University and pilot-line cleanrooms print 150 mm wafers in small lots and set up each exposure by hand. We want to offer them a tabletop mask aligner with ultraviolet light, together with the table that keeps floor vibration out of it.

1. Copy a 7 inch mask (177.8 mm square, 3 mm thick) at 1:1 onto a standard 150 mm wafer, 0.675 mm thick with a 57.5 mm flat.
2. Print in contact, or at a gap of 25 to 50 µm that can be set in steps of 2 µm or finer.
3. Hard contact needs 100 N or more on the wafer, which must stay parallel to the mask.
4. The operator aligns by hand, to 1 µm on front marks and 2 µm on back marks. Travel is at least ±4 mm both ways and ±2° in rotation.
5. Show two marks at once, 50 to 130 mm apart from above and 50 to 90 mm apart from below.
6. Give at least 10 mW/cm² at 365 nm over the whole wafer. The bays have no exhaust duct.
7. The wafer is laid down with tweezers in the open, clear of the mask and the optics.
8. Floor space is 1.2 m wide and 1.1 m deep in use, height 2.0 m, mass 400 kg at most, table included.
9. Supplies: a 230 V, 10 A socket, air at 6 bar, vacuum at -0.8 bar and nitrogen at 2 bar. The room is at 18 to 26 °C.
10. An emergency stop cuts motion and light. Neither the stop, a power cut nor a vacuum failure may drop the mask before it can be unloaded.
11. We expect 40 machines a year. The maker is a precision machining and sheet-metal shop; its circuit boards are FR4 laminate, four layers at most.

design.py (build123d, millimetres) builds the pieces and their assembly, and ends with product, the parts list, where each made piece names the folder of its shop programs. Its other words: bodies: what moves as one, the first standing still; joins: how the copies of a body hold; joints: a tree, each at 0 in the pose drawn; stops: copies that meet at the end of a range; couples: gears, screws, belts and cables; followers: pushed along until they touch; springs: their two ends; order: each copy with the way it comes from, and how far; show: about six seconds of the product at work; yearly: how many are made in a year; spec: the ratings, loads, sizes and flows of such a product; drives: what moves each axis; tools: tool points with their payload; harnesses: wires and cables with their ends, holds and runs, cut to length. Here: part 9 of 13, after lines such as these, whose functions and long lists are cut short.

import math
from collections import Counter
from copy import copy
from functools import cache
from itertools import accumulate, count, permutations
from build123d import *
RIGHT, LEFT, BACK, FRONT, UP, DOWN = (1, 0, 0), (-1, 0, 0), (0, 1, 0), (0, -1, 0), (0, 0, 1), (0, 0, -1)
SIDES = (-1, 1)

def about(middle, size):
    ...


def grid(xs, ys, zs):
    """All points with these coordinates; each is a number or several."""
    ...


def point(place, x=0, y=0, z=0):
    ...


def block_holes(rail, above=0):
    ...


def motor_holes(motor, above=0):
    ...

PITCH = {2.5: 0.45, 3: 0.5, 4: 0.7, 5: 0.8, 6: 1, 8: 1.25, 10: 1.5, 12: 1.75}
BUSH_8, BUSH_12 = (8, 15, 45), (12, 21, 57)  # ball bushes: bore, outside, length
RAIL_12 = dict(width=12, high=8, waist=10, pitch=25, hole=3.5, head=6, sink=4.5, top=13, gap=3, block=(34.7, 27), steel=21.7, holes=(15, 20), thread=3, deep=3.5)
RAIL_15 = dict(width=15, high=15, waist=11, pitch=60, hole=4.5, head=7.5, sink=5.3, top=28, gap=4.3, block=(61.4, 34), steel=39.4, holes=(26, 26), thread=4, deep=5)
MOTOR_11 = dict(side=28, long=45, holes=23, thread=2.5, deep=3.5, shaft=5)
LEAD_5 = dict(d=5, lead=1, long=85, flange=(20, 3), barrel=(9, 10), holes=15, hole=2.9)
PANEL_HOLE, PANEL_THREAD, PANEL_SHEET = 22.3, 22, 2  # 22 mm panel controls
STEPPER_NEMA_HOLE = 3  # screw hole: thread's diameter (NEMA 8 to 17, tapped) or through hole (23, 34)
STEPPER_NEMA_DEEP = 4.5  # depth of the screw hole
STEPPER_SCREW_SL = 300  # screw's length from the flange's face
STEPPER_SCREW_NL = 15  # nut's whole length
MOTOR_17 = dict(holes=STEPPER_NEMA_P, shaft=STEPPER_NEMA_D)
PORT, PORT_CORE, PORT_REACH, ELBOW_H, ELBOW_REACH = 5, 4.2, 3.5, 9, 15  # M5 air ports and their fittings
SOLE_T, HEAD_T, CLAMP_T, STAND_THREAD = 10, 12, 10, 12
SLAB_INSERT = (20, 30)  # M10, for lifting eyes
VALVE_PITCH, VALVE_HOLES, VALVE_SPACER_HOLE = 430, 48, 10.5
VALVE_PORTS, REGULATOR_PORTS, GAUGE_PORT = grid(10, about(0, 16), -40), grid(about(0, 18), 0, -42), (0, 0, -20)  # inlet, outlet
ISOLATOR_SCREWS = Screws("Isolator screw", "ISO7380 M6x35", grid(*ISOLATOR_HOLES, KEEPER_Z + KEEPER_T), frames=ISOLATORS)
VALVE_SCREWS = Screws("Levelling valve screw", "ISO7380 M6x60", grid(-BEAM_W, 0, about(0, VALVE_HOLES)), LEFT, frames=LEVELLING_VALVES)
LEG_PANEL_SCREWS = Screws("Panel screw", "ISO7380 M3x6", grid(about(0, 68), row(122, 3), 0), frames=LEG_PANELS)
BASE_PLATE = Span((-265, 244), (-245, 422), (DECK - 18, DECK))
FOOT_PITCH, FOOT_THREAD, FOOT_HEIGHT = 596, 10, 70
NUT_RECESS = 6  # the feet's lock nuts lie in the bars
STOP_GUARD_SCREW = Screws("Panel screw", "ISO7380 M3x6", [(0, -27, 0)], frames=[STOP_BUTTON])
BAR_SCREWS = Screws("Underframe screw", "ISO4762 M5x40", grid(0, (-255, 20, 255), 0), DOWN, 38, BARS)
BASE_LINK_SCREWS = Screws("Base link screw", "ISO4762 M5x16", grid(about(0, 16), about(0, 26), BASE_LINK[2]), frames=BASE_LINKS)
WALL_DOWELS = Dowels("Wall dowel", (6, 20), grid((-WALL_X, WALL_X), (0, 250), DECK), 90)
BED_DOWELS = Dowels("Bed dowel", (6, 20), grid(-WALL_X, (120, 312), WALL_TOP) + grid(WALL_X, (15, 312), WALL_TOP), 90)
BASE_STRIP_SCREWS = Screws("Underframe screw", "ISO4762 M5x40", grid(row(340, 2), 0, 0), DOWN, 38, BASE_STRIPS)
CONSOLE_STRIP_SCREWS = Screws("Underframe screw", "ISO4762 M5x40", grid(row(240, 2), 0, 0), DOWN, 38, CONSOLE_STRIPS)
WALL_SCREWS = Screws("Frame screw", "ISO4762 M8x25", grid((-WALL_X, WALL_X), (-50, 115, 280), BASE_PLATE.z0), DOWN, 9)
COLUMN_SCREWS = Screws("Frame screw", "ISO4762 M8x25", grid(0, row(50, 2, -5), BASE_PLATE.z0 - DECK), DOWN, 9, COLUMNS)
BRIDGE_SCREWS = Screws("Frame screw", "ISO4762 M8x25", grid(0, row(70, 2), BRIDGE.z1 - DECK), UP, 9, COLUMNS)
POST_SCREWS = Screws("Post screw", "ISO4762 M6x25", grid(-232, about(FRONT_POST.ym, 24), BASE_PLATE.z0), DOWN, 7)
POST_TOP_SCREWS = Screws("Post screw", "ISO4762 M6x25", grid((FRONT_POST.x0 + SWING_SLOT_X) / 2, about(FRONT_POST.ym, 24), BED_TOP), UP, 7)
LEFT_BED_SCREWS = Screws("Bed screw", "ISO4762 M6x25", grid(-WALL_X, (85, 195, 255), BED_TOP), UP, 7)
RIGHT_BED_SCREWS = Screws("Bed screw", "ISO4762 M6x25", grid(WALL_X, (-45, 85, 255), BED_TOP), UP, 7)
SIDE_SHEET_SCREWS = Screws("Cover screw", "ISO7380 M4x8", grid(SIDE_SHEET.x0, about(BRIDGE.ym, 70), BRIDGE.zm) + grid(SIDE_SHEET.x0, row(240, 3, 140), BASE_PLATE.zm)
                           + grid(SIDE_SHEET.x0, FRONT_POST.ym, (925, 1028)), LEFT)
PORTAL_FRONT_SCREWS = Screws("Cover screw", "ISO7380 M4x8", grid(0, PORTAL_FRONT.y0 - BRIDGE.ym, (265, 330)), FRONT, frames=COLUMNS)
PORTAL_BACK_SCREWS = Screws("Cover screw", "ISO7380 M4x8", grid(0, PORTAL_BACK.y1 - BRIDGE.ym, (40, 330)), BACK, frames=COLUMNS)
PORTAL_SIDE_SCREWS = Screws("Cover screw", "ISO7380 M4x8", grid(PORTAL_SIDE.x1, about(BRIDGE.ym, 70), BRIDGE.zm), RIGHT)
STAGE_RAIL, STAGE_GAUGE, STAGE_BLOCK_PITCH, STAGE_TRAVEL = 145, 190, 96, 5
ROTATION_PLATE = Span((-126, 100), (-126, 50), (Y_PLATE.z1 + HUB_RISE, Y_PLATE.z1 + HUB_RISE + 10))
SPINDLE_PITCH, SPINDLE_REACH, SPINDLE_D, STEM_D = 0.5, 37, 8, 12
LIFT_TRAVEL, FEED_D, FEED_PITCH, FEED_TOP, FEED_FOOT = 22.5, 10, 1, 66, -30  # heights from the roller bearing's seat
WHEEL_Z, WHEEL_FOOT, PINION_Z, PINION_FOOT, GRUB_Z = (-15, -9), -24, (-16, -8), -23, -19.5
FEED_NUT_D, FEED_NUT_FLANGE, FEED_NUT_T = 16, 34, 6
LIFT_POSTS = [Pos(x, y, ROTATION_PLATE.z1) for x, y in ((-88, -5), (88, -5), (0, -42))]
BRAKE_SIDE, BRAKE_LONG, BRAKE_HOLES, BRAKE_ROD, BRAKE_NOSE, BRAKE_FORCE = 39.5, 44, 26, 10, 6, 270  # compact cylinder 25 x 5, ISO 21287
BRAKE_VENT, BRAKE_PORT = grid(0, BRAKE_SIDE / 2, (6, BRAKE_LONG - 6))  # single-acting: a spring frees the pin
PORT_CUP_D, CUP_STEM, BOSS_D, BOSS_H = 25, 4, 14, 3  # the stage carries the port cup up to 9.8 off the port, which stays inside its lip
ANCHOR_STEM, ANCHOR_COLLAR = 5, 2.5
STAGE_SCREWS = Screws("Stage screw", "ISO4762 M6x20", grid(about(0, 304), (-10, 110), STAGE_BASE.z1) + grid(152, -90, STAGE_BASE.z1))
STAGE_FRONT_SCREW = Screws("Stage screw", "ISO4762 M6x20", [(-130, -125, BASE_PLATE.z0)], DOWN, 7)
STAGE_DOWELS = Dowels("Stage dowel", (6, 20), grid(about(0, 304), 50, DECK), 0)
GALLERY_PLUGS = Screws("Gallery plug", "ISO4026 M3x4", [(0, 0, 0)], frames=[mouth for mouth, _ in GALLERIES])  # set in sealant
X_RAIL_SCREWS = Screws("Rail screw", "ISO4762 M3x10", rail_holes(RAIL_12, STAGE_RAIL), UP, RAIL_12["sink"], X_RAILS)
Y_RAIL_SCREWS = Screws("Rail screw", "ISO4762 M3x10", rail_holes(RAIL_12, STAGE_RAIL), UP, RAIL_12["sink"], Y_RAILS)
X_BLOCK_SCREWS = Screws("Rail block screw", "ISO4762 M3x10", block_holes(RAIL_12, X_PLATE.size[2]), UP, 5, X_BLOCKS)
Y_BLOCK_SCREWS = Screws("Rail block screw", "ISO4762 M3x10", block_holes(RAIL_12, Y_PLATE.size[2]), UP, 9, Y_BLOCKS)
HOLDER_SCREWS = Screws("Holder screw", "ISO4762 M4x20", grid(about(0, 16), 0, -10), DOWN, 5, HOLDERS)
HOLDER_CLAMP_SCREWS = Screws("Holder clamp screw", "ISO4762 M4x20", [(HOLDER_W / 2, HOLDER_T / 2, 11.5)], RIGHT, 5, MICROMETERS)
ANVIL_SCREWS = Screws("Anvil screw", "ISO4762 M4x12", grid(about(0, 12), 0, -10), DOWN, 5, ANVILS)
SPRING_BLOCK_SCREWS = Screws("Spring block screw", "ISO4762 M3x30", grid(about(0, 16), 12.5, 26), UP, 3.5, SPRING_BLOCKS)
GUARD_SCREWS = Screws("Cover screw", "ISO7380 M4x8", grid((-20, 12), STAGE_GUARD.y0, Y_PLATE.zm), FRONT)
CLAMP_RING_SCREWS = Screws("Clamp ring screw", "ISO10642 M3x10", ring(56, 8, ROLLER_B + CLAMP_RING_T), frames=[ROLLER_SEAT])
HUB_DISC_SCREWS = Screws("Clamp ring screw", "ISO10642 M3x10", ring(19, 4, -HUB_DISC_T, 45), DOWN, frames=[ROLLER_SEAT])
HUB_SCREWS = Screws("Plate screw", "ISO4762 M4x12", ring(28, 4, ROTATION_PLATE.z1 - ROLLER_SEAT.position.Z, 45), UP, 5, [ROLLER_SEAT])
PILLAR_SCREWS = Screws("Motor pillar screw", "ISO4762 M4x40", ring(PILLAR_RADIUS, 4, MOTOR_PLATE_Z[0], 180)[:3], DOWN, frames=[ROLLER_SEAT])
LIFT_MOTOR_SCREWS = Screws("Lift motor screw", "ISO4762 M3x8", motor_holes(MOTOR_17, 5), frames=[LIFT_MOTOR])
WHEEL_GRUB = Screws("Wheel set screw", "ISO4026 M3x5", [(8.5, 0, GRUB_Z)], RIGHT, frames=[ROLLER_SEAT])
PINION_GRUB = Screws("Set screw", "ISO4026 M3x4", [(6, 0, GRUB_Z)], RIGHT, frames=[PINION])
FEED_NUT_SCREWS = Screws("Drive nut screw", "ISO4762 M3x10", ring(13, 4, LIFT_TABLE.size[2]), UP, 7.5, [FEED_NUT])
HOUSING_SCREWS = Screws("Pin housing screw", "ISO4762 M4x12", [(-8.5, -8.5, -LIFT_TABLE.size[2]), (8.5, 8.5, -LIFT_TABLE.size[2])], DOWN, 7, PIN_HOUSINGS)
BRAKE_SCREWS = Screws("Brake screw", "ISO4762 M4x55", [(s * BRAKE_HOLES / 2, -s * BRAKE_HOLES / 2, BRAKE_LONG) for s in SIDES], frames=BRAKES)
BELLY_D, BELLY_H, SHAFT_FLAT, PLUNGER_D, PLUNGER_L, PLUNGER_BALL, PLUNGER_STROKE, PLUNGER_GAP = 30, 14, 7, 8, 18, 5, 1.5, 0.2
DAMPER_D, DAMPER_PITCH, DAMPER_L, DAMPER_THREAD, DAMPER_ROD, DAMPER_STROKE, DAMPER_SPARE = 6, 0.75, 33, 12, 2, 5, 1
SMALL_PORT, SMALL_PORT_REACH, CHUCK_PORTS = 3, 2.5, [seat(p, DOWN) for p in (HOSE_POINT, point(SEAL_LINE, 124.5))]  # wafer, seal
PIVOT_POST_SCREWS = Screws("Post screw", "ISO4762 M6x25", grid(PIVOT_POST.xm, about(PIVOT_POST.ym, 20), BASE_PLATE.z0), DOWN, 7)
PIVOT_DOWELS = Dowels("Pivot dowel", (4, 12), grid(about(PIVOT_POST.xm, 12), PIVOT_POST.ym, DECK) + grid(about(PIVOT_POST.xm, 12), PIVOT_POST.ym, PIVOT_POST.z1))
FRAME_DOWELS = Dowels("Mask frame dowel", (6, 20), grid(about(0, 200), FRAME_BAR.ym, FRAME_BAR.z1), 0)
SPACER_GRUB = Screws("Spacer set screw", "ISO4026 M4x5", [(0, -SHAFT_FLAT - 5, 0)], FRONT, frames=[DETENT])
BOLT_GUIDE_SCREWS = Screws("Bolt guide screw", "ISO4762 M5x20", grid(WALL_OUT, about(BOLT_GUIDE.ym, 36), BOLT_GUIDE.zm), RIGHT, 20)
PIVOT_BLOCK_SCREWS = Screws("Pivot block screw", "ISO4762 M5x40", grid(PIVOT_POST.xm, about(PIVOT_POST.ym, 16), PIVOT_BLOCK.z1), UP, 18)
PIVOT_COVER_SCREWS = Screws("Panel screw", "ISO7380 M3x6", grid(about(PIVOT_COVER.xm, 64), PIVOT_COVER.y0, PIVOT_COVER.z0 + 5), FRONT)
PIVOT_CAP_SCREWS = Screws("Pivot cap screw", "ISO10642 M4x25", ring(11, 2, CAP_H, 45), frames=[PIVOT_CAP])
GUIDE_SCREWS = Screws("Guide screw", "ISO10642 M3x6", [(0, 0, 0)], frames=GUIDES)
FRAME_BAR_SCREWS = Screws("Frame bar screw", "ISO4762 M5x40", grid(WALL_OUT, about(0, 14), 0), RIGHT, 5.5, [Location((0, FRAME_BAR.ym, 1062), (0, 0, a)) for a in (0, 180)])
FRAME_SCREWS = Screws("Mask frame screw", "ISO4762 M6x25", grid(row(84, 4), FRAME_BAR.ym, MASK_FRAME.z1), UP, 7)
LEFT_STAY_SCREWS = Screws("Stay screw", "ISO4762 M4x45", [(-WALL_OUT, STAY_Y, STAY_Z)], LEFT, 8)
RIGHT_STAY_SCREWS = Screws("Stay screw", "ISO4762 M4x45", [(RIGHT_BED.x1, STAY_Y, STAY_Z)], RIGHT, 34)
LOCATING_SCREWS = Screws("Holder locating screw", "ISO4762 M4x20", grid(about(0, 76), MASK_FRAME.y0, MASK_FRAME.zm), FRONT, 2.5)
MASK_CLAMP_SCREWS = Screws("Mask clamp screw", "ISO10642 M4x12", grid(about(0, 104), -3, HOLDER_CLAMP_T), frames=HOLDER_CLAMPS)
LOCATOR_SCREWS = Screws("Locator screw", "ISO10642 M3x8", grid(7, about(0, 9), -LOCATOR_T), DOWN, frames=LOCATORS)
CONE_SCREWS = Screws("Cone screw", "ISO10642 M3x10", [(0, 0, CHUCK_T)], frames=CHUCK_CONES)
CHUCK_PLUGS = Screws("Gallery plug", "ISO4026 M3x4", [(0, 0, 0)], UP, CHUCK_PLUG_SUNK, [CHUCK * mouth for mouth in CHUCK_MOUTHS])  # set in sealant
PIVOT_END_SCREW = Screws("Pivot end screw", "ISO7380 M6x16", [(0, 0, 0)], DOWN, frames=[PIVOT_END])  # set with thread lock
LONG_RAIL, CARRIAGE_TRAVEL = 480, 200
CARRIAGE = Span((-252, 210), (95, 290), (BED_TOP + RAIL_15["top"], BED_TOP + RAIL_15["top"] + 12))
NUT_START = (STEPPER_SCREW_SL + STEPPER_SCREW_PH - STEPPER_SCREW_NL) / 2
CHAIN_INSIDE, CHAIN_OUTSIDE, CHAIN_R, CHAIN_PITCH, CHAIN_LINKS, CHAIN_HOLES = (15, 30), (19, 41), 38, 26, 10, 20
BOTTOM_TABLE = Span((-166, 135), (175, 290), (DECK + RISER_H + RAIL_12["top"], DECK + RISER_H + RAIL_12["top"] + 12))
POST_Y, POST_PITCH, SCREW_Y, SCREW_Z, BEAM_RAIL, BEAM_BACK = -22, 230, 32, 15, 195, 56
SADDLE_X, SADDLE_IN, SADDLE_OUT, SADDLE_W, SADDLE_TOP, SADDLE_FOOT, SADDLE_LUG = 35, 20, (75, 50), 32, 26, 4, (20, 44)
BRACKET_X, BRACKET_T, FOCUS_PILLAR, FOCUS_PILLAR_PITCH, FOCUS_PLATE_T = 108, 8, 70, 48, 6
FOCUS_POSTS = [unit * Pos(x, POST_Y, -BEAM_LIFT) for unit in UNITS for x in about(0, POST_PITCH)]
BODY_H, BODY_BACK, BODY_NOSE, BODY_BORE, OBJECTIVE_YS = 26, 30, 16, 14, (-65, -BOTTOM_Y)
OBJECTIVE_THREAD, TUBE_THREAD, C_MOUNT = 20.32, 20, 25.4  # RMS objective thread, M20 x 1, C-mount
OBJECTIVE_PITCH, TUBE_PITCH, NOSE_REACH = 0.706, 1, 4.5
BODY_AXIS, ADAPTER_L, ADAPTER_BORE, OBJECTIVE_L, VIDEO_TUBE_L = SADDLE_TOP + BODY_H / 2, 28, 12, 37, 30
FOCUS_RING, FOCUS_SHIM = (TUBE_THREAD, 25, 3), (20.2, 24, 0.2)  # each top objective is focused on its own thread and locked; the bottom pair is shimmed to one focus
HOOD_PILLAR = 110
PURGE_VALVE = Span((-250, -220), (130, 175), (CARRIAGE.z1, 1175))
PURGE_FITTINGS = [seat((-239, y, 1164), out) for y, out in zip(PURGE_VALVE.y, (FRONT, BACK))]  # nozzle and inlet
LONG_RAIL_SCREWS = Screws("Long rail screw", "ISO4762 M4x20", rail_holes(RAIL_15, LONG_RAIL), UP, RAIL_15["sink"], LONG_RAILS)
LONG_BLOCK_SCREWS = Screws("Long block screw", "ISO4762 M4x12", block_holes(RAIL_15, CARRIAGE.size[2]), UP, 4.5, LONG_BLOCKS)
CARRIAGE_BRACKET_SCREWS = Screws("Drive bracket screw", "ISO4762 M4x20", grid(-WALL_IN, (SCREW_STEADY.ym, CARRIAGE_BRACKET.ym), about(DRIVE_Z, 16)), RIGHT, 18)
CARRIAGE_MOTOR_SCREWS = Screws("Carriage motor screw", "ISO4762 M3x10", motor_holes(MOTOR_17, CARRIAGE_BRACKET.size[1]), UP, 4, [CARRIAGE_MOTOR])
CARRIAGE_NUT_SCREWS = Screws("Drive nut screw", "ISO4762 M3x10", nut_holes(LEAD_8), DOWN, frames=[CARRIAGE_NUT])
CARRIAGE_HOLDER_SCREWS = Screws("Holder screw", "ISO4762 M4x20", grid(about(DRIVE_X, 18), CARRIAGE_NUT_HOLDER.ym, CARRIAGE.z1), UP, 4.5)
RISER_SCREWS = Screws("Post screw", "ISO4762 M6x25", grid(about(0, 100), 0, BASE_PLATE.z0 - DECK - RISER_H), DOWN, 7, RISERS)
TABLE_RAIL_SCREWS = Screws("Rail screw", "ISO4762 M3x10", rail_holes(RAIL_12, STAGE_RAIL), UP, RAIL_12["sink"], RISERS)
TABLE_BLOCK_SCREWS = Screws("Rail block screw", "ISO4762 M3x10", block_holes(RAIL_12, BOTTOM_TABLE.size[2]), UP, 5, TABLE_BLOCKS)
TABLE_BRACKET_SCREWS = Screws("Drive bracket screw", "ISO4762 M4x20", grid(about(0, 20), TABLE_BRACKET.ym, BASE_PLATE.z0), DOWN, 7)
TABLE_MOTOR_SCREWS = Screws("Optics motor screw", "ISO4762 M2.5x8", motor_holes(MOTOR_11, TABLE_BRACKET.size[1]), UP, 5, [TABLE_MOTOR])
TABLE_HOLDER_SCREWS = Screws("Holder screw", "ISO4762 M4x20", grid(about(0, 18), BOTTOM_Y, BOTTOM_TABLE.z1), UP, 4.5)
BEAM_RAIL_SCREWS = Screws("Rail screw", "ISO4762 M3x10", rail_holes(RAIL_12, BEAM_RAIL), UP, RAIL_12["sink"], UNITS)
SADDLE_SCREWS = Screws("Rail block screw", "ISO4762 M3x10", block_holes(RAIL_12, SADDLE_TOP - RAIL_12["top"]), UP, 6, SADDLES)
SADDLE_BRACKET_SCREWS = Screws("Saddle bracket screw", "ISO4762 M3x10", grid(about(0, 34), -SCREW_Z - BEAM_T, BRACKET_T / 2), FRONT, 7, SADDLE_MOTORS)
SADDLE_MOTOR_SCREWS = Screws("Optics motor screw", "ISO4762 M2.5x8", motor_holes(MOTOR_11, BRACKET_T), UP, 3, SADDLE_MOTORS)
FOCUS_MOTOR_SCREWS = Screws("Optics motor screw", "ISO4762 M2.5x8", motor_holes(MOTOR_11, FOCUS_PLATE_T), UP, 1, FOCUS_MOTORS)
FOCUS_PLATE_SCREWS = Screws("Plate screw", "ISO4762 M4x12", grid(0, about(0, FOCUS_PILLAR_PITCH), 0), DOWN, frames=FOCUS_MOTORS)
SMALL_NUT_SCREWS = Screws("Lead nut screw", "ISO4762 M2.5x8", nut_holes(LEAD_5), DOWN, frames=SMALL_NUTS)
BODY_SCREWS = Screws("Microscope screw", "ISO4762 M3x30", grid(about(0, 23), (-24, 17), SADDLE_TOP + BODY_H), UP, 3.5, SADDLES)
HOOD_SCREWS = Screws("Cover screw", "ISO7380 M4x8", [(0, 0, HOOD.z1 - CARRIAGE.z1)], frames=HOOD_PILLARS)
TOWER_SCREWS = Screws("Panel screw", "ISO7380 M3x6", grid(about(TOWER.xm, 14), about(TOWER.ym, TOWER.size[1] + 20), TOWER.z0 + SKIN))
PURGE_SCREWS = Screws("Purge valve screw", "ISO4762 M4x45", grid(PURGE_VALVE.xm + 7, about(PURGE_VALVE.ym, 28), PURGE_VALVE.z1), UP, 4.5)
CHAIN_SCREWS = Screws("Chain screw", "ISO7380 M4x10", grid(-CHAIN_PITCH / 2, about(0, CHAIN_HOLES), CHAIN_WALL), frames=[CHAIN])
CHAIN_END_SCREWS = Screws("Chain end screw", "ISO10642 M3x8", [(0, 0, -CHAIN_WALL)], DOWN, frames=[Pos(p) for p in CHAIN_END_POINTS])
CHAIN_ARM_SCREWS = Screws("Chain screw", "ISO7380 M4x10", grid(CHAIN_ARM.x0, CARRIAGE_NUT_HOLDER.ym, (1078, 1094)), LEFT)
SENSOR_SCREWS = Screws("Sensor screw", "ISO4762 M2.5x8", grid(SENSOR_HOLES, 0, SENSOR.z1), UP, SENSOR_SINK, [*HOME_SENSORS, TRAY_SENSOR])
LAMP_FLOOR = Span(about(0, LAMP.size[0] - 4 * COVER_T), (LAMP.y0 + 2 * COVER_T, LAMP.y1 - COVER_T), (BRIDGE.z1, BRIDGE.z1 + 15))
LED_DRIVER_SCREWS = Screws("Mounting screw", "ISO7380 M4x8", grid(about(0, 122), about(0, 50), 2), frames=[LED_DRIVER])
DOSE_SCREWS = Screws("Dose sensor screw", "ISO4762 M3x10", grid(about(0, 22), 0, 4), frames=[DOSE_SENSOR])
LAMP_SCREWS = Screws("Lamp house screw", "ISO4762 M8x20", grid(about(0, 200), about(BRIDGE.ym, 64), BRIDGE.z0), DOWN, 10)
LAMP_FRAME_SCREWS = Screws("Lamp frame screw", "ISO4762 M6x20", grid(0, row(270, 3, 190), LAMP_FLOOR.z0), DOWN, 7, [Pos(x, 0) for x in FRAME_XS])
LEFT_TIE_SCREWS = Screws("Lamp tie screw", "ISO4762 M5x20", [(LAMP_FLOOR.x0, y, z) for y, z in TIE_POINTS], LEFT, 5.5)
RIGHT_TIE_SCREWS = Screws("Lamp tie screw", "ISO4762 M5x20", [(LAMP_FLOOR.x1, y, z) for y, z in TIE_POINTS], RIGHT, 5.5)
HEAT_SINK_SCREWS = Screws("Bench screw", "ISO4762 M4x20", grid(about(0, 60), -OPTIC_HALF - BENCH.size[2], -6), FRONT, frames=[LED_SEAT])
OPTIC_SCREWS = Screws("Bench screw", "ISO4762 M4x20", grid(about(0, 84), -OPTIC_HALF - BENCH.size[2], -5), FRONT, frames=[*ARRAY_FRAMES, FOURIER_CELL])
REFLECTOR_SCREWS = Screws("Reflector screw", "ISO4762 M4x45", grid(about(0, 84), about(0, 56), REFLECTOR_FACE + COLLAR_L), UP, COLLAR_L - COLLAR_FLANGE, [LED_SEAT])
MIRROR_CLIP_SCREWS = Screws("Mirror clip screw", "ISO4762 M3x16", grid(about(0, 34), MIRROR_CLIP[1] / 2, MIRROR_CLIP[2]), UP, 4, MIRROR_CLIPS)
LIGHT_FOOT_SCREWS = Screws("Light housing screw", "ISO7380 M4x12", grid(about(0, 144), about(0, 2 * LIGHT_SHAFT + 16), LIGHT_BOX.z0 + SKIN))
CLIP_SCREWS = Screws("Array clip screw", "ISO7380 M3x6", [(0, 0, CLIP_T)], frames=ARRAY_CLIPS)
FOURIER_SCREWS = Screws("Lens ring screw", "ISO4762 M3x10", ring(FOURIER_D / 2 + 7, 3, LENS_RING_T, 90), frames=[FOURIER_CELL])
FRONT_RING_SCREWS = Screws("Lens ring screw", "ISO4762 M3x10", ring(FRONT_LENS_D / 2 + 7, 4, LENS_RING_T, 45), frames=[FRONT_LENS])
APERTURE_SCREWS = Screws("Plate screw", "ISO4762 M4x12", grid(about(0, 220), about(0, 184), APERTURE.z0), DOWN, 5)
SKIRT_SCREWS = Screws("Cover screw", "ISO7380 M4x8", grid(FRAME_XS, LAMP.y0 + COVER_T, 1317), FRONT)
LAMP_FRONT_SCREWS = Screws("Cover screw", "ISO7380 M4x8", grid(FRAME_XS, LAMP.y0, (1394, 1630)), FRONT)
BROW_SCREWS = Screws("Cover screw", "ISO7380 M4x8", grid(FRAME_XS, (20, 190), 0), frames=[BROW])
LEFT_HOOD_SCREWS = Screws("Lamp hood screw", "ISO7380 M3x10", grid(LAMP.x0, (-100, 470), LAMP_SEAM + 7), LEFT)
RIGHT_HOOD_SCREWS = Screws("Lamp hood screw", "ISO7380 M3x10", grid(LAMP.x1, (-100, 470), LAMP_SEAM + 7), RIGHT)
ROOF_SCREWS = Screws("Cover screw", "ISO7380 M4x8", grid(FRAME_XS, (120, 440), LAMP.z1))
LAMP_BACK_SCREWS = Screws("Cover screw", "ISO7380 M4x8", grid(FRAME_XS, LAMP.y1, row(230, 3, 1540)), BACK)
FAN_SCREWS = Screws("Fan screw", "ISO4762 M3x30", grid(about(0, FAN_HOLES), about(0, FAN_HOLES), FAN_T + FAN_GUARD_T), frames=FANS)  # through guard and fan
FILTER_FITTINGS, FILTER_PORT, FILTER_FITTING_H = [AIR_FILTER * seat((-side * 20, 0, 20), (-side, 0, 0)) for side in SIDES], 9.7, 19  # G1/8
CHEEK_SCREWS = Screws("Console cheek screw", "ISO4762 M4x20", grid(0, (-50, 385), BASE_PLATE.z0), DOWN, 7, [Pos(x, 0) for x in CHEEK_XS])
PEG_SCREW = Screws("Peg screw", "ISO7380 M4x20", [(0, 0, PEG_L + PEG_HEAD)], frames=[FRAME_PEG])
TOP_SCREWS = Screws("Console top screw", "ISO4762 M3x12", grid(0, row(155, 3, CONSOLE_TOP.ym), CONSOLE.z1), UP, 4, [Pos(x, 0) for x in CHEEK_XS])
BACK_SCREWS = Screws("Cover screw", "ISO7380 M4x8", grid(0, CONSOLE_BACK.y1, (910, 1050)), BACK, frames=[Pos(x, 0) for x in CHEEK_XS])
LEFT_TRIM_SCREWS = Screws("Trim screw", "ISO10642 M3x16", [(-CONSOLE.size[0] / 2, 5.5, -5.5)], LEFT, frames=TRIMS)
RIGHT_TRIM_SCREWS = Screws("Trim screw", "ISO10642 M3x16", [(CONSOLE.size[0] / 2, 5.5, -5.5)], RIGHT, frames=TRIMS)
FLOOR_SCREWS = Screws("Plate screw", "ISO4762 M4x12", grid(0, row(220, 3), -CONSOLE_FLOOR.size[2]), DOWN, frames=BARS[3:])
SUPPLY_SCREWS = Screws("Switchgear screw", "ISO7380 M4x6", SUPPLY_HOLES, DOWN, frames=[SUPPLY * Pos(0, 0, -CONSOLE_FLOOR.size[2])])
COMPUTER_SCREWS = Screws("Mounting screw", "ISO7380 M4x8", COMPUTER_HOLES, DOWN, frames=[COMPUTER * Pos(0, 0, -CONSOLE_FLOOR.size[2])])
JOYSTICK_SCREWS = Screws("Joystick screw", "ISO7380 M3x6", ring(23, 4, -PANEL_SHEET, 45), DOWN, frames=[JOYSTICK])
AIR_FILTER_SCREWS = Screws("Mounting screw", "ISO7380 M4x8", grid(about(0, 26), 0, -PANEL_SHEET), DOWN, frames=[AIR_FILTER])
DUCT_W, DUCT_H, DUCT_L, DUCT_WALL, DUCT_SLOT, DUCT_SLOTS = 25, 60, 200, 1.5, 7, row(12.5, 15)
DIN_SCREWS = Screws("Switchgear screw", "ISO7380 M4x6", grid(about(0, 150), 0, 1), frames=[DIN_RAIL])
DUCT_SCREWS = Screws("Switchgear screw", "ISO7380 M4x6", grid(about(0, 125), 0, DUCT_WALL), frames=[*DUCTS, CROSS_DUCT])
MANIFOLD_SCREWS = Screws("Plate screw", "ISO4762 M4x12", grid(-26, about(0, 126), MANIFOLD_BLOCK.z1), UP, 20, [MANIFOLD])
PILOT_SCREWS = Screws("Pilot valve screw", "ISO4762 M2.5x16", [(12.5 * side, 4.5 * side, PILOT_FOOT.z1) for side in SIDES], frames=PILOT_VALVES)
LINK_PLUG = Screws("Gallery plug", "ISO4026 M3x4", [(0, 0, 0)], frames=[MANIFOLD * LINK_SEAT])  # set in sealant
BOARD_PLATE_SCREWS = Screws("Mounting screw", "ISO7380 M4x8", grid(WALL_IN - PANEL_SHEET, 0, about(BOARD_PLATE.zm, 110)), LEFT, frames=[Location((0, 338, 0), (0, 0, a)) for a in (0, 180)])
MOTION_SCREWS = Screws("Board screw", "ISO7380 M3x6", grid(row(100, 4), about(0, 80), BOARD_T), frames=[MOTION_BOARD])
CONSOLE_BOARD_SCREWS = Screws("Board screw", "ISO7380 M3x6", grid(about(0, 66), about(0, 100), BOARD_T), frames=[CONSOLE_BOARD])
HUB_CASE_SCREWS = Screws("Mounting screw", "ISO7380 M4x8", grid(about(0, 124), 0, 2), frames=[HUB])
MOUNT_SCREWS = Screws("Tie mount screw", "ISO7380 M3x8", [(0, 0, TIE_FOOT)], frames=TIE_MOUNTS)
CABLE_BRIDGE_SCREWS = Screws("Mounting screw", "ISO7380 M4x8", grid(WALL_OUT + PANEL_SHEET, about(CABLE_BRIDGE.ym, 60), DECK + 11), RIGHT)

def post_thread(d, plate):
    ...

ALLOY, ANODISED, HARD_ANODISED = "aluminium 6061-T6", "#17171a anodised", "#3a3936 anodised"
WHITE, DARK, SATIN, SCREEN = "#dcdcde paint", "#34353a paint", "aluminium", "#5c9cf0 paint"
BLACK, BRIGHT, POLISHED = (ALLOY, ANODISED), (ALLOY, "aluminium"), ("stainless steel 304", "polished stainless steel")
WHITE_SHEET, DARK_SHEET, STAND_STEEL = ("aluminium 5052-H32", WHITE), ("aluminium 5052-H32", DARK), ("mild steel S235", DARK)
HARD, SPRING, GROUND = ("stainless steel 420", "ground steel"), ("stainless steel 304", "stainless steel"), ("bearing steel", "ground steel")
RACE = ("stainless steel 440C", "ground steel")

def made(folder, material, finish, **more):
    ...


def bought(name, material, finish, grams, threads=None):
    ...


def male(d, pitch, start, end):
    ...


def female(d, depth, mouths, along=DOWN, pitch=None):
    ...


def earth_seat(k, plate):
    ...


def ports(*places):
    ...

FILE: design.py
def rail_entry(rail, length):
    size = "miniature 12" if rail is RAIL_12 else "15"
    return bought(f"profile rail and carriage {size}, standard, {length} long", *GROUND, round(length * (0.65 if rail is RAIL_12 else 1.45)))


def block_entry(rail, length):
    return bought(rail_entry(rail, length)["bought"], *GROUND, 34 if rail is RAIL_12 else 180, female(rail["thread"], rail["deep"], block_holes(rail)))


def motor_entry(name, motor, grams):
    return bought(name, "laminated steel", "black paint", grams, female(motor["thread"], motor["deep"], motor_holes(motor)))


def fitting_entry(finish="nickel", kind="fitting"):
    return bought(f"miniature one-touch {kind} M5, 4 mm tube, vacuum to 10 bar", "brass", finish, 3, [male(PORT, PITCH[PORT], -PORT_REACH, 0)])


def standoff_entry(length):
    return bought(f"hexagon standoff M4 x {length}, male and female", "aluminium", ANODISED, round(0.15 * length), [male(4, 0.7, -8, 0), *female(4, 12, [(0, 0, length)])])


def body_threads(unit):
    mouth = (0, OBJECTIVE_YS[unit], SADDLE_TOP + unit * BODY_H)
    return female(TUBE_THREAD, NOSE_REACH + 1.5, [mouth], (UP, DOWN)[unit], TUBE_PITCH)


FOOT_UNIT = "levelling foot M10 x 57, stainless, with pad 30, 300 kg"
REGULATOR_UNIT = "precision air regulator 0 to 6 bar, M5 ports, panel thread M22"
FORCE_UNIT = "precision low-pressure regulator 0.005 to 0.08 bar, relieving, M5 ports, panel thread M22"
STOP_UNIT = "emergency stop button 22 mm, 40 mm head, twist release"
MICROMETER_UNIT = "micrometer head 15 mm, pitch 0.5, thimble 42, stem 12, round tip"
ROLLER_UNIT = "crossed roller bearing 70 x 100 x 13, split outer ring, 27.7 kN"
LIFT_MOTOR_UNIT = "NEMA stepper motor 17, 42 x 40, D shaft 5, 0.42 N m"
CARRIAGE_UNIT = "lead screw stepper motor 17 x 40, Tr8 x 8, 300 long"
OPTICS_UNIT = "lead screw stepper motor 11 x 45, 0.1 N m, Tr5 x 1, 85 long"
BRAKE_UNIT = f"compact air cylinder 25 x 5, spring return, {BRAKE_FORCE} N at 6 bar"
PLUNGER_UNIT = "ball plunger M8 x 18, socket, steel, reinforced spring, 47 to 73 N, with thread lock"
DAMPER_UNIT = "miniature hydraulic shock absorber M6 x 0.75, stroke 5, 0.5 J, return spring 3 N, with thread lock"
CHAIN_UNIT = f"drag chain 15 x 30 inside, R 38, {CHAIN_LINKS} links, travel 200"
WAFER_STOP_UNIT = "spring pin, smooth sleeve 3 x 6, PEEK pin 2, stroke 1, 0.3 N"
FAN_UNIT = "axial fan with brushless motor, 120 x 120 x 25, 24 V 4 W, 135 m3/h, M4 inserts"
TOUCH_UNIT = "touch panel 7 inch, cut-out 186 x 127, 24 V 8 W"
JOYSTICK_UNIT = "Hall effect joystick, three axes, sprung to centre, 5 V"
KEYPAD_UNIT = "snap-in keypad, 20 keys, USB"
TWIN_UNIT = "twin push button head 22 mm with lamp, 24 V"
KEY_UNIT = "panel key switch head 22 mm, 2 positions, maintained, with locating lug"
MAIN_UNIT = "main switch handle, red on yellow, plate 48 x 48, 22 mm fixing with key and four pegs"
SUPPLY_UNIT = "enclosed power supply 24 V 350 W, 14.6 A, 215 x 115 x 30, with terminal cover"
READOUT_UNIT = "snap-in digital pressure switch, -1 to 2 bar, 24 V 1 W"
MONITOR_UNIT = "LCD monitor 17 inch with stand, 230 V 30 W"
DUCT_UNIT = f"slotted wiring duct {DUCT_W} x {DUCT_H}, cut to {DUCT_L}"
PILOT_UNIT = "solenoid valve 3/2, 15 mm, for a manifold, normally {}, vacuum to 7 bar, 24 V 2 W, with gasket and leads"
RAIL_PLASTIC = "PA6-GF30 V0"
FILTER_THREADS = [thread for side in SIDES for thread in female(FILTER_PORT, 8, [(side * 20, 0, 20)], (-side, 0, 0), 0.907)]
PANEL_STEM, PANEL_RING = [male(PANEL_THREAD, 1.5, -16, 0)], female(PANEL_THREAD, 15, [(0, 0, -PANEL_SHEET)], DOWN, 1.5)
PANEL_NUT = bought("panel nut M22 x 1.5", "pa6", "grey plastic", 3, female(PANEL_THREAD, 5, [(0, 0, -PANEL_SHEET)], DOWN, 1.5))
MOTOR_17_THREADS = female(STEPPER_NEMA_HOLE, STEPPER_NEMA_DEEP, motor_holes(MOTOR_17))
VIDEO_TUBE_THREADS = [male(C_MOUNT, 0.794, VIDEO_TUBE_L, VIDEO_TUBE_L + 4)]

ALL_SCREWS = [
    MIRROR_CLIP_SCREWS, LIGHT_FOOT_SCREWS, CHAIN_END_SCREWS, BASE_LINK_SCREWS,
    ISOLATOR_SCREWS, VALVE_SCREWS, LEG_PANEL_SCREWS, BAR_SCREWS, BASE_STRIP_SCREWS, CONSOLE_STRIP_SCREWS, WALL_SCREWS, COLUMN_SCREWS, BRIDGE_SCREWS,
    POST_SCREWS, POST_TOP_SCREWS, LEFT_BED_SCREWS, RIGHT_BED_SCREWS, SIDE_SHEET_SCREWS, PORTAL_FRONT_SCREWS, PORTAL_BACK_SCREWS, PORTAL_SIDE_SCREWS,
    STAGE_SCREWS, X_RAIL_SCREWS, Y_RAIL_SCREWS, X_BLOCK_SCREWS, Y_BLOCK_SCREWS, HOLDER_SCREWS, HOLDER_CLAMP_SCREWS, ANVIL_SCREWS, SPRING_BLOCK_SCREWS,
    GUARD_SCREWS, CLAMP_RING_SCREWS, HUB_DISC_SCREWS, HUB_SCREWS, PILLAR_SCREWS, LIFT_MOTOR_SCREWS, WHEEL_GRUB, PINION_GRUB, FEED_NUT_SCREWS,
    HOUSING_SCREWS, BRAKE_SCREWS, PIVOT_POST_SCREWS, PIVOT_BLOCK_SCREWS, PIVOT_COVER_SCREWS, PIVOT_CAP_SCREWS, GUIDE_SCREWS, FRAME_BAR_SCREWS,
    FRAME_SCREWS, LEFT_STAY_SCREWS, RIGHT_STAY_SCREWS, LOCATING_SCREWS, MASK_CLAMP_SCREWS, LOCATOR_SCREWS, CONE_SCREWS, CHUCK_PLUGS, PIVOT_END_SCREW, PEG_SCREW, LONG_RAIL_SCREWS, LONG_BLOCK_SCREWS,
    CARRIAGE_BRACKET_SCREWS, CARRIAGE_MOTOR_SCREWS, CARRIAGE_NUT_SCREWS, CARRIAGE_HOLDER_SCREWS, RISER_SCREWS, TABLE_RAIL_SCREWS, TABLE_BLOCK_SCREWS,
    TABLE_BRACKET_SCREWS, TABLE_MOTOR_SCREWS, TABLE_HOLDER_SCREWS, BEAM_RAIL_SCREWS, SADDLE_SCREWS, SADDLE_BRACKET_SCREWS, SADDLE_MOTOR_SCREWS,
    FOCUS_MOTOR_SCREWS, FOCUS_PLATE_SCREWS, SMALL_NUT_SCREWS, BODY_SCREWS, HOOD_SCREWS, TOWER_SCREWS, PURGE_SCREWS, LAMP_SCREWS, LAMP_FRAME_SCREWS,
    LEFT_TIE_SCREWS, RIGHT_TIE_SCREWS, HEAT_SINK_SCREWS, OPTIC_SCREWS, REFLECTOR_SCREWS, CLIP_SCREWS, FOURIER_SCREWS, FRONT_RING_SCREWS,
    APERTURE_SCREWS, SKIRT_SCREWS, LAMP_FRONT_SCREWS, BROW_SCREWS, LEFT_HOOD_SCREWS, RIGHT_HOOD_SCREWS, ROOF_SCREWS, LAMP_BACK_SCREWS, FAN_SCREWS,
    CHEEK_SCREWS, TOP_SCREWS, BACK_SCREWS, LEFT_TRIM_SCREWS, RIGHT_TRIM_SCREWS, FLOOR_SCREWS, SUPPLY_SCREWS, COMPUTER_SCREWS, JOYSTICK_SCREWS,
    AIR_FILTER_SCREWS, STAGE_FRONT_SCREW, GALLERY_PLUGS, SPACER_GRUB, BOLT_GUIDE_SCREWS, CHAIN_SCREWS, CHAIN_ARM_SCREWS, SENSOR_SCREWS, MOUNT_SCREWS,
    LED_DRIVER_SCREWS, DOSE_SCREWS, DIN_SCREWS, DUCT_SCREWS, MANIFOLD_SCREWS, PILOT_SCREWS, LINK_PLUG, BOARD_PLATE_SCREWS,
    MOTION_SCREWS, CONSOLE_BOARD_SCREWS, HUB_CASE_SCREWS, CABLE_BRIDGE_SCREWS, STOP_GUARD_SCREW,
]
ALL_DOWELS = [WALL_DOWELS, BED_DOWELS, STAGE_DOWELS, PIVOT_DOWELS, FRAME_DOWELS]

pieces = {
    "Granite slab": made("granite_slab", "granite", "#8f9296 granite"),
    "Slab insert": bought("bonded threaded insert M10 for granite, 20 x 30", "stainless steel", "stainless steel", 55, female(10, SLAB_INSERT[1] - 6, [(0, 0, 0)])),
    "Front leg": made("front_leg", *STAND_STEEL),
    "Rear leg": made("rear_leg", *STAND_STEEL),
    "Upper beam": made("upper_beam", *STAND_STEEL),
    "Lower beam": made("lower_beam", *STAND_STEEL),
    "Rear beam": made("rear_beam", *STAND_STEEL),
    "Sole plate": made("sole_plate", *STAND_STEEL, threads=female(12, SOLE_T, [(0, 0, SOLE_T)])),
    "Head plate": made("head_plate", *STAND_STEEL),
    "Stand foot": bought("levelling foot M12 x 50, base 60, 500 kg", "zinc steel", "zinc steel", 110, [male(12, 1.75, 28, 78)]),
    "Stand foot nut": {"bought": "ISO4035 M12"},
    "Isolator pot": made("isolator_pot", *BRIGHT),
    "Isolator baffle": made("isolator_baffle", *BRIGHT),
    "Isolator diaphragm": made("isolator_diaphragm", "rubber NBR", "black rubber"),  # nitrile on a ply of polyester fabric
    "Isolator clamp": made("isolator_clamp", *BLACK),
    "Isolator piston": made("isolator_piston", *BLACK),
    "Levelling valve": bought("three-way levelling valve with feeler, M5 ports, 8 bar", "aluminium", DARK, 160, female(6, 13, grid(0, 0, about(0, VALVE_HOLES)), RIGHT) + female(PORT, 6, VALVE_PORTS, UP)),
    "Valve spacer": bought("steel spacer tube 10 x 6.4 x 47", "zinc steel", "zinc steel", 17),
    "Isolator keeper": made("isolator_keeper", *BLACK),
    "Gauge panel": made("gauge_panel", *WHITE_SHEET),
    "Regulator panel": made("regulator_panel", *WHITE_SHEET),
    "Regulator": bought(REGULATOR_UNIT, "zinc", "aluminium", 130, [male(22, 1.5, 0, 10), *female(PORT, 6, REGULATOR_PORTS, UP)]),
    "Regulator knob": bought(REGULATOR_UNIT, "pa6", "black plastic", 15, female(22, 11, [(0, 0, 0)], UP, 1.5)),
    "Table gauge": bought("panel pressure gauge 40, 0 to 6 bar, M5 port", "stainless steel", "stainless steel", 70, [male(22, 1.5, -20, 0), *female(PORT, 6, [GAUGE_PORT], UP)]),
    "Table gauge nut": PANEL_NUT,
    "Leg grommet": bought("rubber grommet for a 20 mm hole, 20 x 15, 4 mm panel", "rubber", "black rubber", 2),
    "Isolator tee": fitting_entry(kind="tee"),
    "Isolator fitting": fitting_entry(),
    "Valve fitting": fitting_entry(),
    "Regulator tee": fitting_entry(kind="tee"),
    "Regulator elbow": fitting_entry(kind="elbow"),
    "Gauge elbow": fitting_entry(kind="elbow"),
    "Earth stud": {"bought": "ROD M4x20", "finish": "stainless steel"},
    "Earth nut": {"bought": "ISO4035 M4", "finish": "stainless steel"},
    "Earth washer": bought("toothed lock washer DIN 6798 A 4.3", "stainless steel 301", "stainless steel", 0.15),
    "Base plate": made("base_plate", *BLACK, threads=earth_seat(0, BASE_PLATE)),
    "Base strip": made("base_strip", ALLOY, WHITE),
    "Underframe bar": made("underframe_bar", *BLACK, threads=female(FOOT_THREAD, 25, grid(0, about(0, FOOT_PITCH), NUT_RECESS), UP)),
    "Base foot nut": {"bought": "ISO4035 M10"},
    "Base foot": bought(FOOT_UNIT, "stainless steel", "stainless steel", 48, [male(10, 1.5, 13, FOOT_HEIGHT)]),
    "Base foot pad": bought(FOOT_UNIT, "pa6", "white plastic", 8),
    "Left wall": made("left_wall", *BLACK),
    "Right wall": made("right_wall", *BLACK),
    "Front post": made("front_post", *BLACK),
    "Left rail bed": made("left_rail_bed", *BLACK),
    "Right rail bed": made("right_rail_bed", *BLACK),
    "Column": made("column", *BLACK),
    "Bridge": made("bridge", *BLACK),
    "Side sheet": made("side_sheet", *POLISHED),
    "Portal front": made("portal_front", *POLISHED),
    "Portal side": made("portal_side", *POLISHED),
    "Portal back": made("portal_back", *DARK_SHEET),
    "Stop guard": bought("guard shroud for a 22 mm emergency stop, yellow", "pa6", "#f2c200 plastic", 30),
    "Stop button body": bought(STOP_UNIT, "pa6", "black plastic", 14, [male(22, 1.5, -16, 0)]),
    "Stop button head": bought(STOP_UNIT, "pa6", "red plastic", 14),
    "Stop contacts": bought("contact block 2 NC with fixing ring, 22 mm", "pa6", "grey plastic", 32, female(22, 12, [(0, 0, -5)], DOWN, 1.5)),
    "Stage base": made("stage_base", *BLACK),
    "X rail": rail_entry(RAIL_12, STAGE_RAIL),
    "X rail block": block_entry(RAIL_12, STAGE_RAIL),
    "X plate": made("x_plate", *BLACK),
    "Y rail": rail_entry(RAIL_12, STAGE_RAIL),
    "Y rail block": block_entry(RAIL_12, STAGE_RAIL),
    "Y plate": made("y_plate", *BLACK),
    "Stage guard": made("stage_guard", *DARK_SHEET),
    "X holder": made("x_holder", *BLACK),
    "Y holder": made("y_holder", *BLACK),
    "Rotation holder": made("rotation_holder", *BLACK),
    "X anvil": made("x_anvil", *HARD),
    "Y anvil": made("y_anvil", *HARD),
    "Rotation anvil": made("rotation_anvil", *HARD),
    "Micrometer sleeve": bought(MICROMETER_UNIT, "steel", SATIN, 150, female(SPINDLE_D, 30, [(0, 0, 40)], DOWN, SPINDLE_PITCH)),
    "Micrometer thimble": bought(MICROMETER_UNIT, "steel", SATIN, 170, [male(SPINDLE_D, SPINDLE_PITCH, 0, 52)]),
    "Spring block": made("spring_block", *BLACK),
    "Return spring": made("return_spring", *SPRING),
    "Roller bearing outer": bought(ROLLER_UNIT, *GROUND, 190),
    "Roller bearing inner": bought(ROLLER_UNIT, *GROUND, 150),
    "Bearing clamp ring": made("bearing_clamp_ring", "stainless steel 304", "stainless steel"),
    "Rotation hub": made("rotation_hub", *BRIGHT),
    "Hub disc": made("hub_disc", *BRIGHT),
    "Rotation plate": made("rotation_plate", *BLACK, threads=female(6, 10, [point(ROTATION_PLATE.place.inverse() * post) for post in LIFT_POSTS])),
    "Feed bearing outer": {"bought": "BEARING 608"},
    "Feed bearing inner": {"bought": "BEARING 608"},
    "Feed screw": made("feed_screw", "stainless steel 303", "stainless steel", threads=[male(FEED_D, FEED_PITCH, 21, FEED_TOP), male(8, 1.25, FEED_FOOT, WHEEL_FOOT + 1)]),
    "Feed screw lock nut": {"bought": "ISO4035 M8"},
    "Lift wheel": made("lift_wheel", "brass C360", "brass"),
    "Lift pinion": made("lift_pinion", "stainless steel 303", "stainless steel"),
    "Lift motor": bought(LIFT_MOTOR_UNIT, "die-cast aluminium", "aluminium", 53.2, MOTOR_17_THREADS),
    "Lift motor stator": bought(LIFT_MOTOR_UNIT, "laminated steel", "black paint", 222.6),
    "Lift motor shaft": bought(LIFT_MOTOR_UNIT, "stainless steel 303", "ground steel", 4.1),
    "Lift motor leads": bought(LIFT_MOTOR_UNIT, "copper wire in pvc", "red plastic", 0.23),
    "Lift motor plate": made("lift_motor_plate", *BRIGHT),
    "Motor pillar": bought("aluminium spacer 8 x 4.3 x 22", "aluminium", "aluminium", 2),
    "Feed nut": made("feed_nut", "bronze CuSn12", "bronze", threads=female(FEED_D, 17, [(0, 0, -FEED_NUT_T)], UP, FEED_PITCH)),
    "Lift table": made("lift_table", *BLACK),
    "Lift post": made("lift_post", *RACE, threads=[male(6, 1, *post_thread(BUSH_8[0], ROTATION_PLATE.size[2]))]),
    "Lift bush": bought("precision stroke ball bush 8 x 15 x 45 with ball cage, preloaded 3 to 5 um, stroke 24, 350 N", *GROUND, 31),
    "Pin housing": made("pin_housing", ALLOY, HARD_ANODISED),
    "Levelling pin": made("levelling_pin", *HARD),
    "Levelling spring": made("levelling_spring", *SPRING),
    "Brake cylinder": bought(BRAKE_UNIT, "aluminium", "aluminium", 145, female(PORT, 4.5, [BRAKE_PORT], FRONT)),
    "Brake rod": bought(BRAKE_UNIT, "stainless steel", "stainless steel", 21),
    "Levelling plate": made("levelling_plate", *BLACK),
    "Suction cup": bought("vacuum suction cup 30 mm, low, silicone, M5 male", "silicone", "#c8322b rubber", 5, [male(5, 0.8, -4, 0)]),
    "Port cup": bought("vacuum suction cup 10 mm, low, silicone, M5 male", "silicone", "black rubber", 2, [male(PORT, PITCH[PORT], -CUP_STEM, 0)]),
    "Pin pad": made("pin_pad", *HARD),
    "Cone seat": made("cone_seat", *HARD),
    "Vee seat": made("vee_seat", *HARD),
    "Spring anchor": bought("spring anchor post M3, with cross hole", "stainless steel", "stainless steel", 1, [male(3, PITCH[3], -ANCHOR_STEM, 0)]),
    "Hold-down spring": made("hold_down_spring", *SPRING),
    "Brake tee": fitting_entry("black plastic", "tee"),
    "Brake elbow": fitting_entry("black plastic", "elbow"),
    "Pivot post": made("pivot_post", *BLACK),
    "Pivot block": made("pivot_block", *BLACK),
    "Pivot cover": made("pivot_cover", "stainless steel 304", "stainless steel"),
    "Pivot bearing outer": {"bought": "BEARING 6002"},
    "Pivot bearing inner": {"bought": "BEARING 6002"},
    "Pivot spacer": made("pivot_spacer", *HARD),
    "Ball plunger body": bought(PLUNGER_UNIT, "mild steel", "blackened steel", 5, [male(PLUNGER_D, PITCH[PLUNGER_D], -PLUNGER_L, 0)]),
    "Ball plunger ball": bought(PLUNGER_UNIT, "hardened steel", "hardened steel", 0.5),
    "Bolt guide": made("bolt_guide", ALLOY, HARD_ANODISED),
    "Tray bolt": made("tray_bolt", "stainless steel 303", "stainless steel"),
    "Tray sensor": bought("flat inductive proximity sensor 27 x 10 x 6, 3 mm, PNP 24 V, with lead", "pbt", "black plastic", 4),
    "Pivot shaft": made("pivot_shaft", "stainless steel 303", "stainless steel"),
    "Pivot circlip": {**bought("internal circlip DIN 472, 32 x 1.2", "spring steel", "blackened steel", 2.2), "flexible": True},
    "Pivot washer": bought("large washer ISO 7094, 6.6 x 22 x 2", "stainless steel", "stainless steel", 5.4),
    "Tray damper": bought(DAMPER_UNIT, "stainless steel", "stainless steel", 5.5, [male(DAMPER_D, DAMPER_PITCH, -DAMPER_L, 0)]),
    "Tray damper rod": bought(DAMPER_UNIT, "hardened steel", "hardened steel", 0.4),
    "Tray buffer": bought("polyurethane buffer 8 x 13, 90 Shore A", "rubber PU", "black rubber", 0.8),
    "Tray": made("tray", *BLACK),
    "Pivot cap": made("pivot_cap", *BRIGHT),
    "Tray stop pin": {"bought": "ISO2338 8x30", "finish": "blackened steel"},
    "Chuck": made("chuck", ALLOY, HARD_ANODISED),
    "Contact seal": made("contact_seal", "silicone", "#5a4a55 rubber"),
    "Chuck cone": made("chuck_cone", "acetal (POM)", "black plastic"),
    "Chuck window": bought("window, fused silica, 45 x 29 x 2", "glass", "clear", 5.6),
    "Chuck fitting": bought("miniature one-touch fitting M3, 4 mm tube, vacuum to 10 bar", "brass", "nickel", 2.5, [male(SMALL_PORT, PITCH[SMALL_PORT], -SMALL_PORT_REACH, 0)]),
    "Wafer stop": bought(WAFER_STOP_UNIT, "stainless steel", "stainless steel", 0.2),
    "Wafer stop pin": bought(WAFER_STOP_UNIT, "PEEK", "#c9b99a plastic", 0.02),

    "Loading guide": made("loading_guide", "acetal (POM)", "#efe9d2 plastic"),
    "Wafer": dict(bought("silicon wafer 150 mm, coated with resist", "silicon", "#8f86a8 paint", 28), prop=True),
    "Frame bar": made("frame_bar", *BLACK),
    "Mask frame": made("mask_frame", *BLACK),
    "Frame stay": bought("aluminium spacer 10 x 4.3 x 13, black", "aluminium", ANODISED, 2),
    "Mask holder": made("mask_holder", *BRIGHT),
    "Mask port seal": {"bought": "ORING 5x2"},
    "Mask elbow": fitting_entry("black plastic", "elbow"),
    "Mask": dict(bought("photomask 7 inch, chrome on quartz, 177.8 x 177.8 x 3", "glass", "clear", 209), prop=True),
    "Mask locator": made("mask_locator", "acetal (POM)", "black plastic"),
    "Loading frame": made("loading_frame", "acetal (POM)", "#efe9d2 plastic"),
    "Frame peg": made("frame_peg", *BRIGHT),
    "Mask holder clamp": made("mask_holder_clamp", *BRIGHT),
    "Long rail": rail_entry(RAIL_15, LONG_RAIL),
    "Long rail block": block_entry(RAIL_15, LONG_RAIL),
    "Carriage plate": made("carriage_plate", *BLACK, threads=female(10, 12, [point(CARRIAGE.place.inverse() * post) for post in FOCUS_POSTS[:2]])),
    "Carriage bracket": made("carriage_bracket", *BLACK),
    "Screw steady": made("screw_steady", "acetal (POM)", "black plastic"),
    "Carriage nut holder": made("carriage_nut_holder", *BLACK),
    "Chain arm": made("chain_arm", *DARK_SHEET),
    "Drag chain": bought(CHAIN_UNIT, "pa6 glass filled", "black plastic", 88),
    "Drag chain end": bought(CHAIN_UNIT, "pa6 glass filled", "black plastic", 6),
    "Chain end nut": {"bought": "ISO4035 M3", "finish": "stainless steel"},
    "Carriage motor": bought(CARRIAGE_UNIT, "die-cast aluminium", "aluminium", 54, MOTOR_17_THREADS),
    "Carriage motor stator": bought(CARRIAGE_UNIT, "laminated steel", "black paint", 220),
    "Carriage lead screw": bought(CARRIAGE_UNIT, "stainless steel 304", "stainless steel", 99, [male(8, 2, 3, STEPPER_SCREW_SL)]),
    "Carriage nut": bought(CARRIAGE_UNIT, "brass", "brass", 14, female(8, STEPPER_SCREW_NL, [(0, 0, NUT_START)], UP, 2)),
    "Riser": made("riser", *BLACK),
    "Table rail": rail_entry(RAIL_12, STAGE_RAIL),
    "Table rail block": block_entry(RAIL_12, STAGE_RAIL),
    "Bottom table": made("bottom_table", *BLACK, threads=female(10, 12, [point(BOTTOM_TABLE.place.inverse() * post) for post in FOCUS_POSTS[2:]])),
    "Table bracket": made("table_bracket", *BLACK),
    "Table nut holder": made("table_nut_holder", *BLACK),
    "Table stop pin": {"bought": "ISO2338 8x30"},
    "Top beam": made("top_beam", *BLACK),
    "Bottom beam": made("bottom_beam", *BLACK),
    "Top focus post": made("top_focus_post", *RACE, threads=[male(10, 1.5, *post_thread(BUSH_12[0], CARRIAGE.size[2]))]),
    "Bottom focus post": made("bottom_focus_post", *RACE, threads=[male(10, 1.5, *post_thread(BUSH_12[0], BOTTOM_TABLE.size[2]))]),
    "Focus bush": bought("linear ball bush 12 x 21 x 57, long, 657 N", *GROUND, 80),
    "Focus pillar": standoff_entry(FOCUS_PILLAR),
    "Focus motor plate": made("focus_motor_plate", *BLACK),
    "Beam rail": rail_entry(RAIL_12, BEAM_RAIL),
    "Beam rail block": block_entry(RAIL_12, BEAM_RAIL),
    "Saddle": made("saddle", *BLACK),
    "Saddle stop pin": {"bought": "ISO2338 8x30"},
    "Saddle bracket": made("saddle_bracket", *BLACK),
    "Optics motor": motor_entry(OPTICS_UNIT, MOTOR_11, 170),
    "Optics lead screw": bought(OPTICS_UNIT, "stainless steel 304", "stainless steel", 14, [male(5, 1, 3, LEAD_5["long"])]),
    "Optics lead nut": bought(OPTICS_UNIT, "brass", "brass", 10, female(5, 13, [(0, 0, -3)], UP, 1)),
    "Top microscope body": made("top_microscope_body", *BLACK, threads=body_threads(0)),
    "Bottom microscope body": made("bottom_microscope_body", *BLACK, threads=body_threads(1)),
    "Rod mirror": bought("rod mirror 14 mm, 45 degrees, aluminised", "glass", "chrome", 6),
    "Objective adapter": made("objective_adapter", *BRIGHT, threads=[male(TUBE_THREAD, TUBE_PITCH, -NOSE_REACH, NOSE_REACH), *female(OBJECTIVE_THREAD, NOSE_REACH + 1, [(0, 0, ADAPTER_L)], DOWN, OBJECTIVE_PITCH)]),
    "Objective lock ring": bought("knurled lock nut M20 x 1, 25 x 3", "aluminium", ANODISED, 1.4, female(TUBE_THREAD, FOCUS_RING[2], [(0, 0, 0)], UP, TUBE_PITCH)),
    "Objective shim": bought("parfocal shim 20.2 x 24, chosen from 0.1 to 0.3", "stainless steel", "stainless steel", 0.2),
    "Top objective": bought("microscope objective 10x, working distance 31, RMS thread", "brass", "blackened steel", 95, [male(OBJECTIVE_THREAD, 0.706, -4.5, 0)]),
    "Bottom objective": bought("short microscope objective 10x, working distance 33, M20 x 1", "brass", "blackened steel", 35, [male(TUBE_THREAD, 1, -4, 0)]),
    "Video tube": bought("video tube with tube lens, beam splitter and 590 nm LED 1 W, spigot 18, swivelling C-mount with clamp screw", "aluminium", ANODISED, 45, VIDEO_TUBE_THREADS),
    "Camera": bought("USB camera 29 x 29 x 30, C-mount, 5 V 2.5 W", "aluminium", DARK, 50, female(C_MOUNT, 6, [(0, 0, 0)], UP, 0.794)),
    "Hood pillar": standoff_entry(HOOD_PILLAR),
    "Microscope hood": made("microscope_hood", *POLISHED),
    "Tower band": made("tower_band", *POLISHED),
    "Tower back": made("tower_back", *POLISHED),
    "Tower outer cheek": made("tower_outer_cheek", *POLISHED),
    "Tower inner cheek": made("tower_inner_cheek", *POLISHED),
    "Purge valve": bought("solenoid valve 2/2 for nitrogen, M5, 24 V 2 W, with lead", "aluminium", "black plastic", 110, ports(*[PURGE_VALVE.place.inverse() * place for place in PURGE_FITTINGS])),
    "Purge fitting": fitting_entry("#2f5fd0 plastic"),
    "Tube fitting": fitting_entry(),
    "Post outlet fitting": fitting_entry("black plastic"),
    "Wall elbow": fitting_entry("black plastic", "elbow"),
    "Home switch": bought("flat inductive proximity sensor 27 x 10 x 6, 3 mm, PNP 24 V, with lead", "pbt", "black plastic", 4),
    "Sensor flag": made("sensor_flag", "steel DC01", "nickel"),
    "Tie mount": bought("screw mount for cable ties to 4.8, M3", "pa6", "black plastic", 1),
    "Lamp floor": made("lamp_floor", *BLACK, threads=earth_seat(3, LAMP_FLOOR)),
    "Lamp frame": made("lamp_frame", *BLACK),
    "Optical bench": made("optical_bench", *BLACK),
    "Heat sink": made("heat_sink", "aluminium 6063-T6", ANODISED),
    "Thermal pad": bought("thermal pad, graphite, 110 x 110 x 0.2, 10 W/mK", "graphite", "dark grey plastic", 3),
    "LED driver": bought("constant-current buck-boost LED driver, 24 V in, 4.9 A and 120 W out, dimming and enable inputs", "aluminium", ANODISED, 310),
    "Dose sensor": bought("UV photodiode sensor 365 nm with amplifier, 24 V, output 0 to 10 V, with lead", "aluminium", ANODISED, 20),
    "LED board": made("led_board", "FR4", "white plastic"),  # 34 filled vias at each LED lead its heat into four 3 oz copper planes, in place of a metal core
    "Reflector block": made("reflector_block", ALLOY, "polished aluminium"),
    "Array frame": made("array_frame", *BLACK),
    "Lens array": bought("microlens array, fused silica, 72 x 72 x 3", "glass", "clear", 34),
    "Array clip": made("array_clip", "stainless steel 304", "stainless steel"),
    "Fourier cell": made("fourier_cell", *BLACK),
    "Fourier lens": bought("plano-convex lens, fused silica, 90 across, f 650", "glass", "clear", 100),
    "Fourier ring": made("fourier_ring", *BLACK),
    "Mirror plate": made("mirror_plate", *BLACK),
    "Fold mirror": bought("front surface mirror for UV, 130 x 180 x 10", "glass", "chrome", 580),
    "Mirror clip": made("mirror_clip", *BLACK),
    "Light collar": made("light_collar", *BLACK),
    **{f"Light housing {part}": made(f"light_housing_{part}", "aluminium 5052-H32", ANODISED) for part in ("front", "top", "back", "side")},
    "Front lens": bought("plano-convex lens, fused silica, 200 across, f 650", "glass", "clear", 890),
    "Front lens ring": made("front_lens_ring", *BLACK),
    "Aperture plate": made("aperture_plate", *BLACK),
    "Skirt": made("skirt", *WHITE_SHEET),
    "Skirt side": made("skirt_side", *WHITE_SHEET),
    "Left lamp hood": made("left_lamp_hood", *WHITE_SHEET),
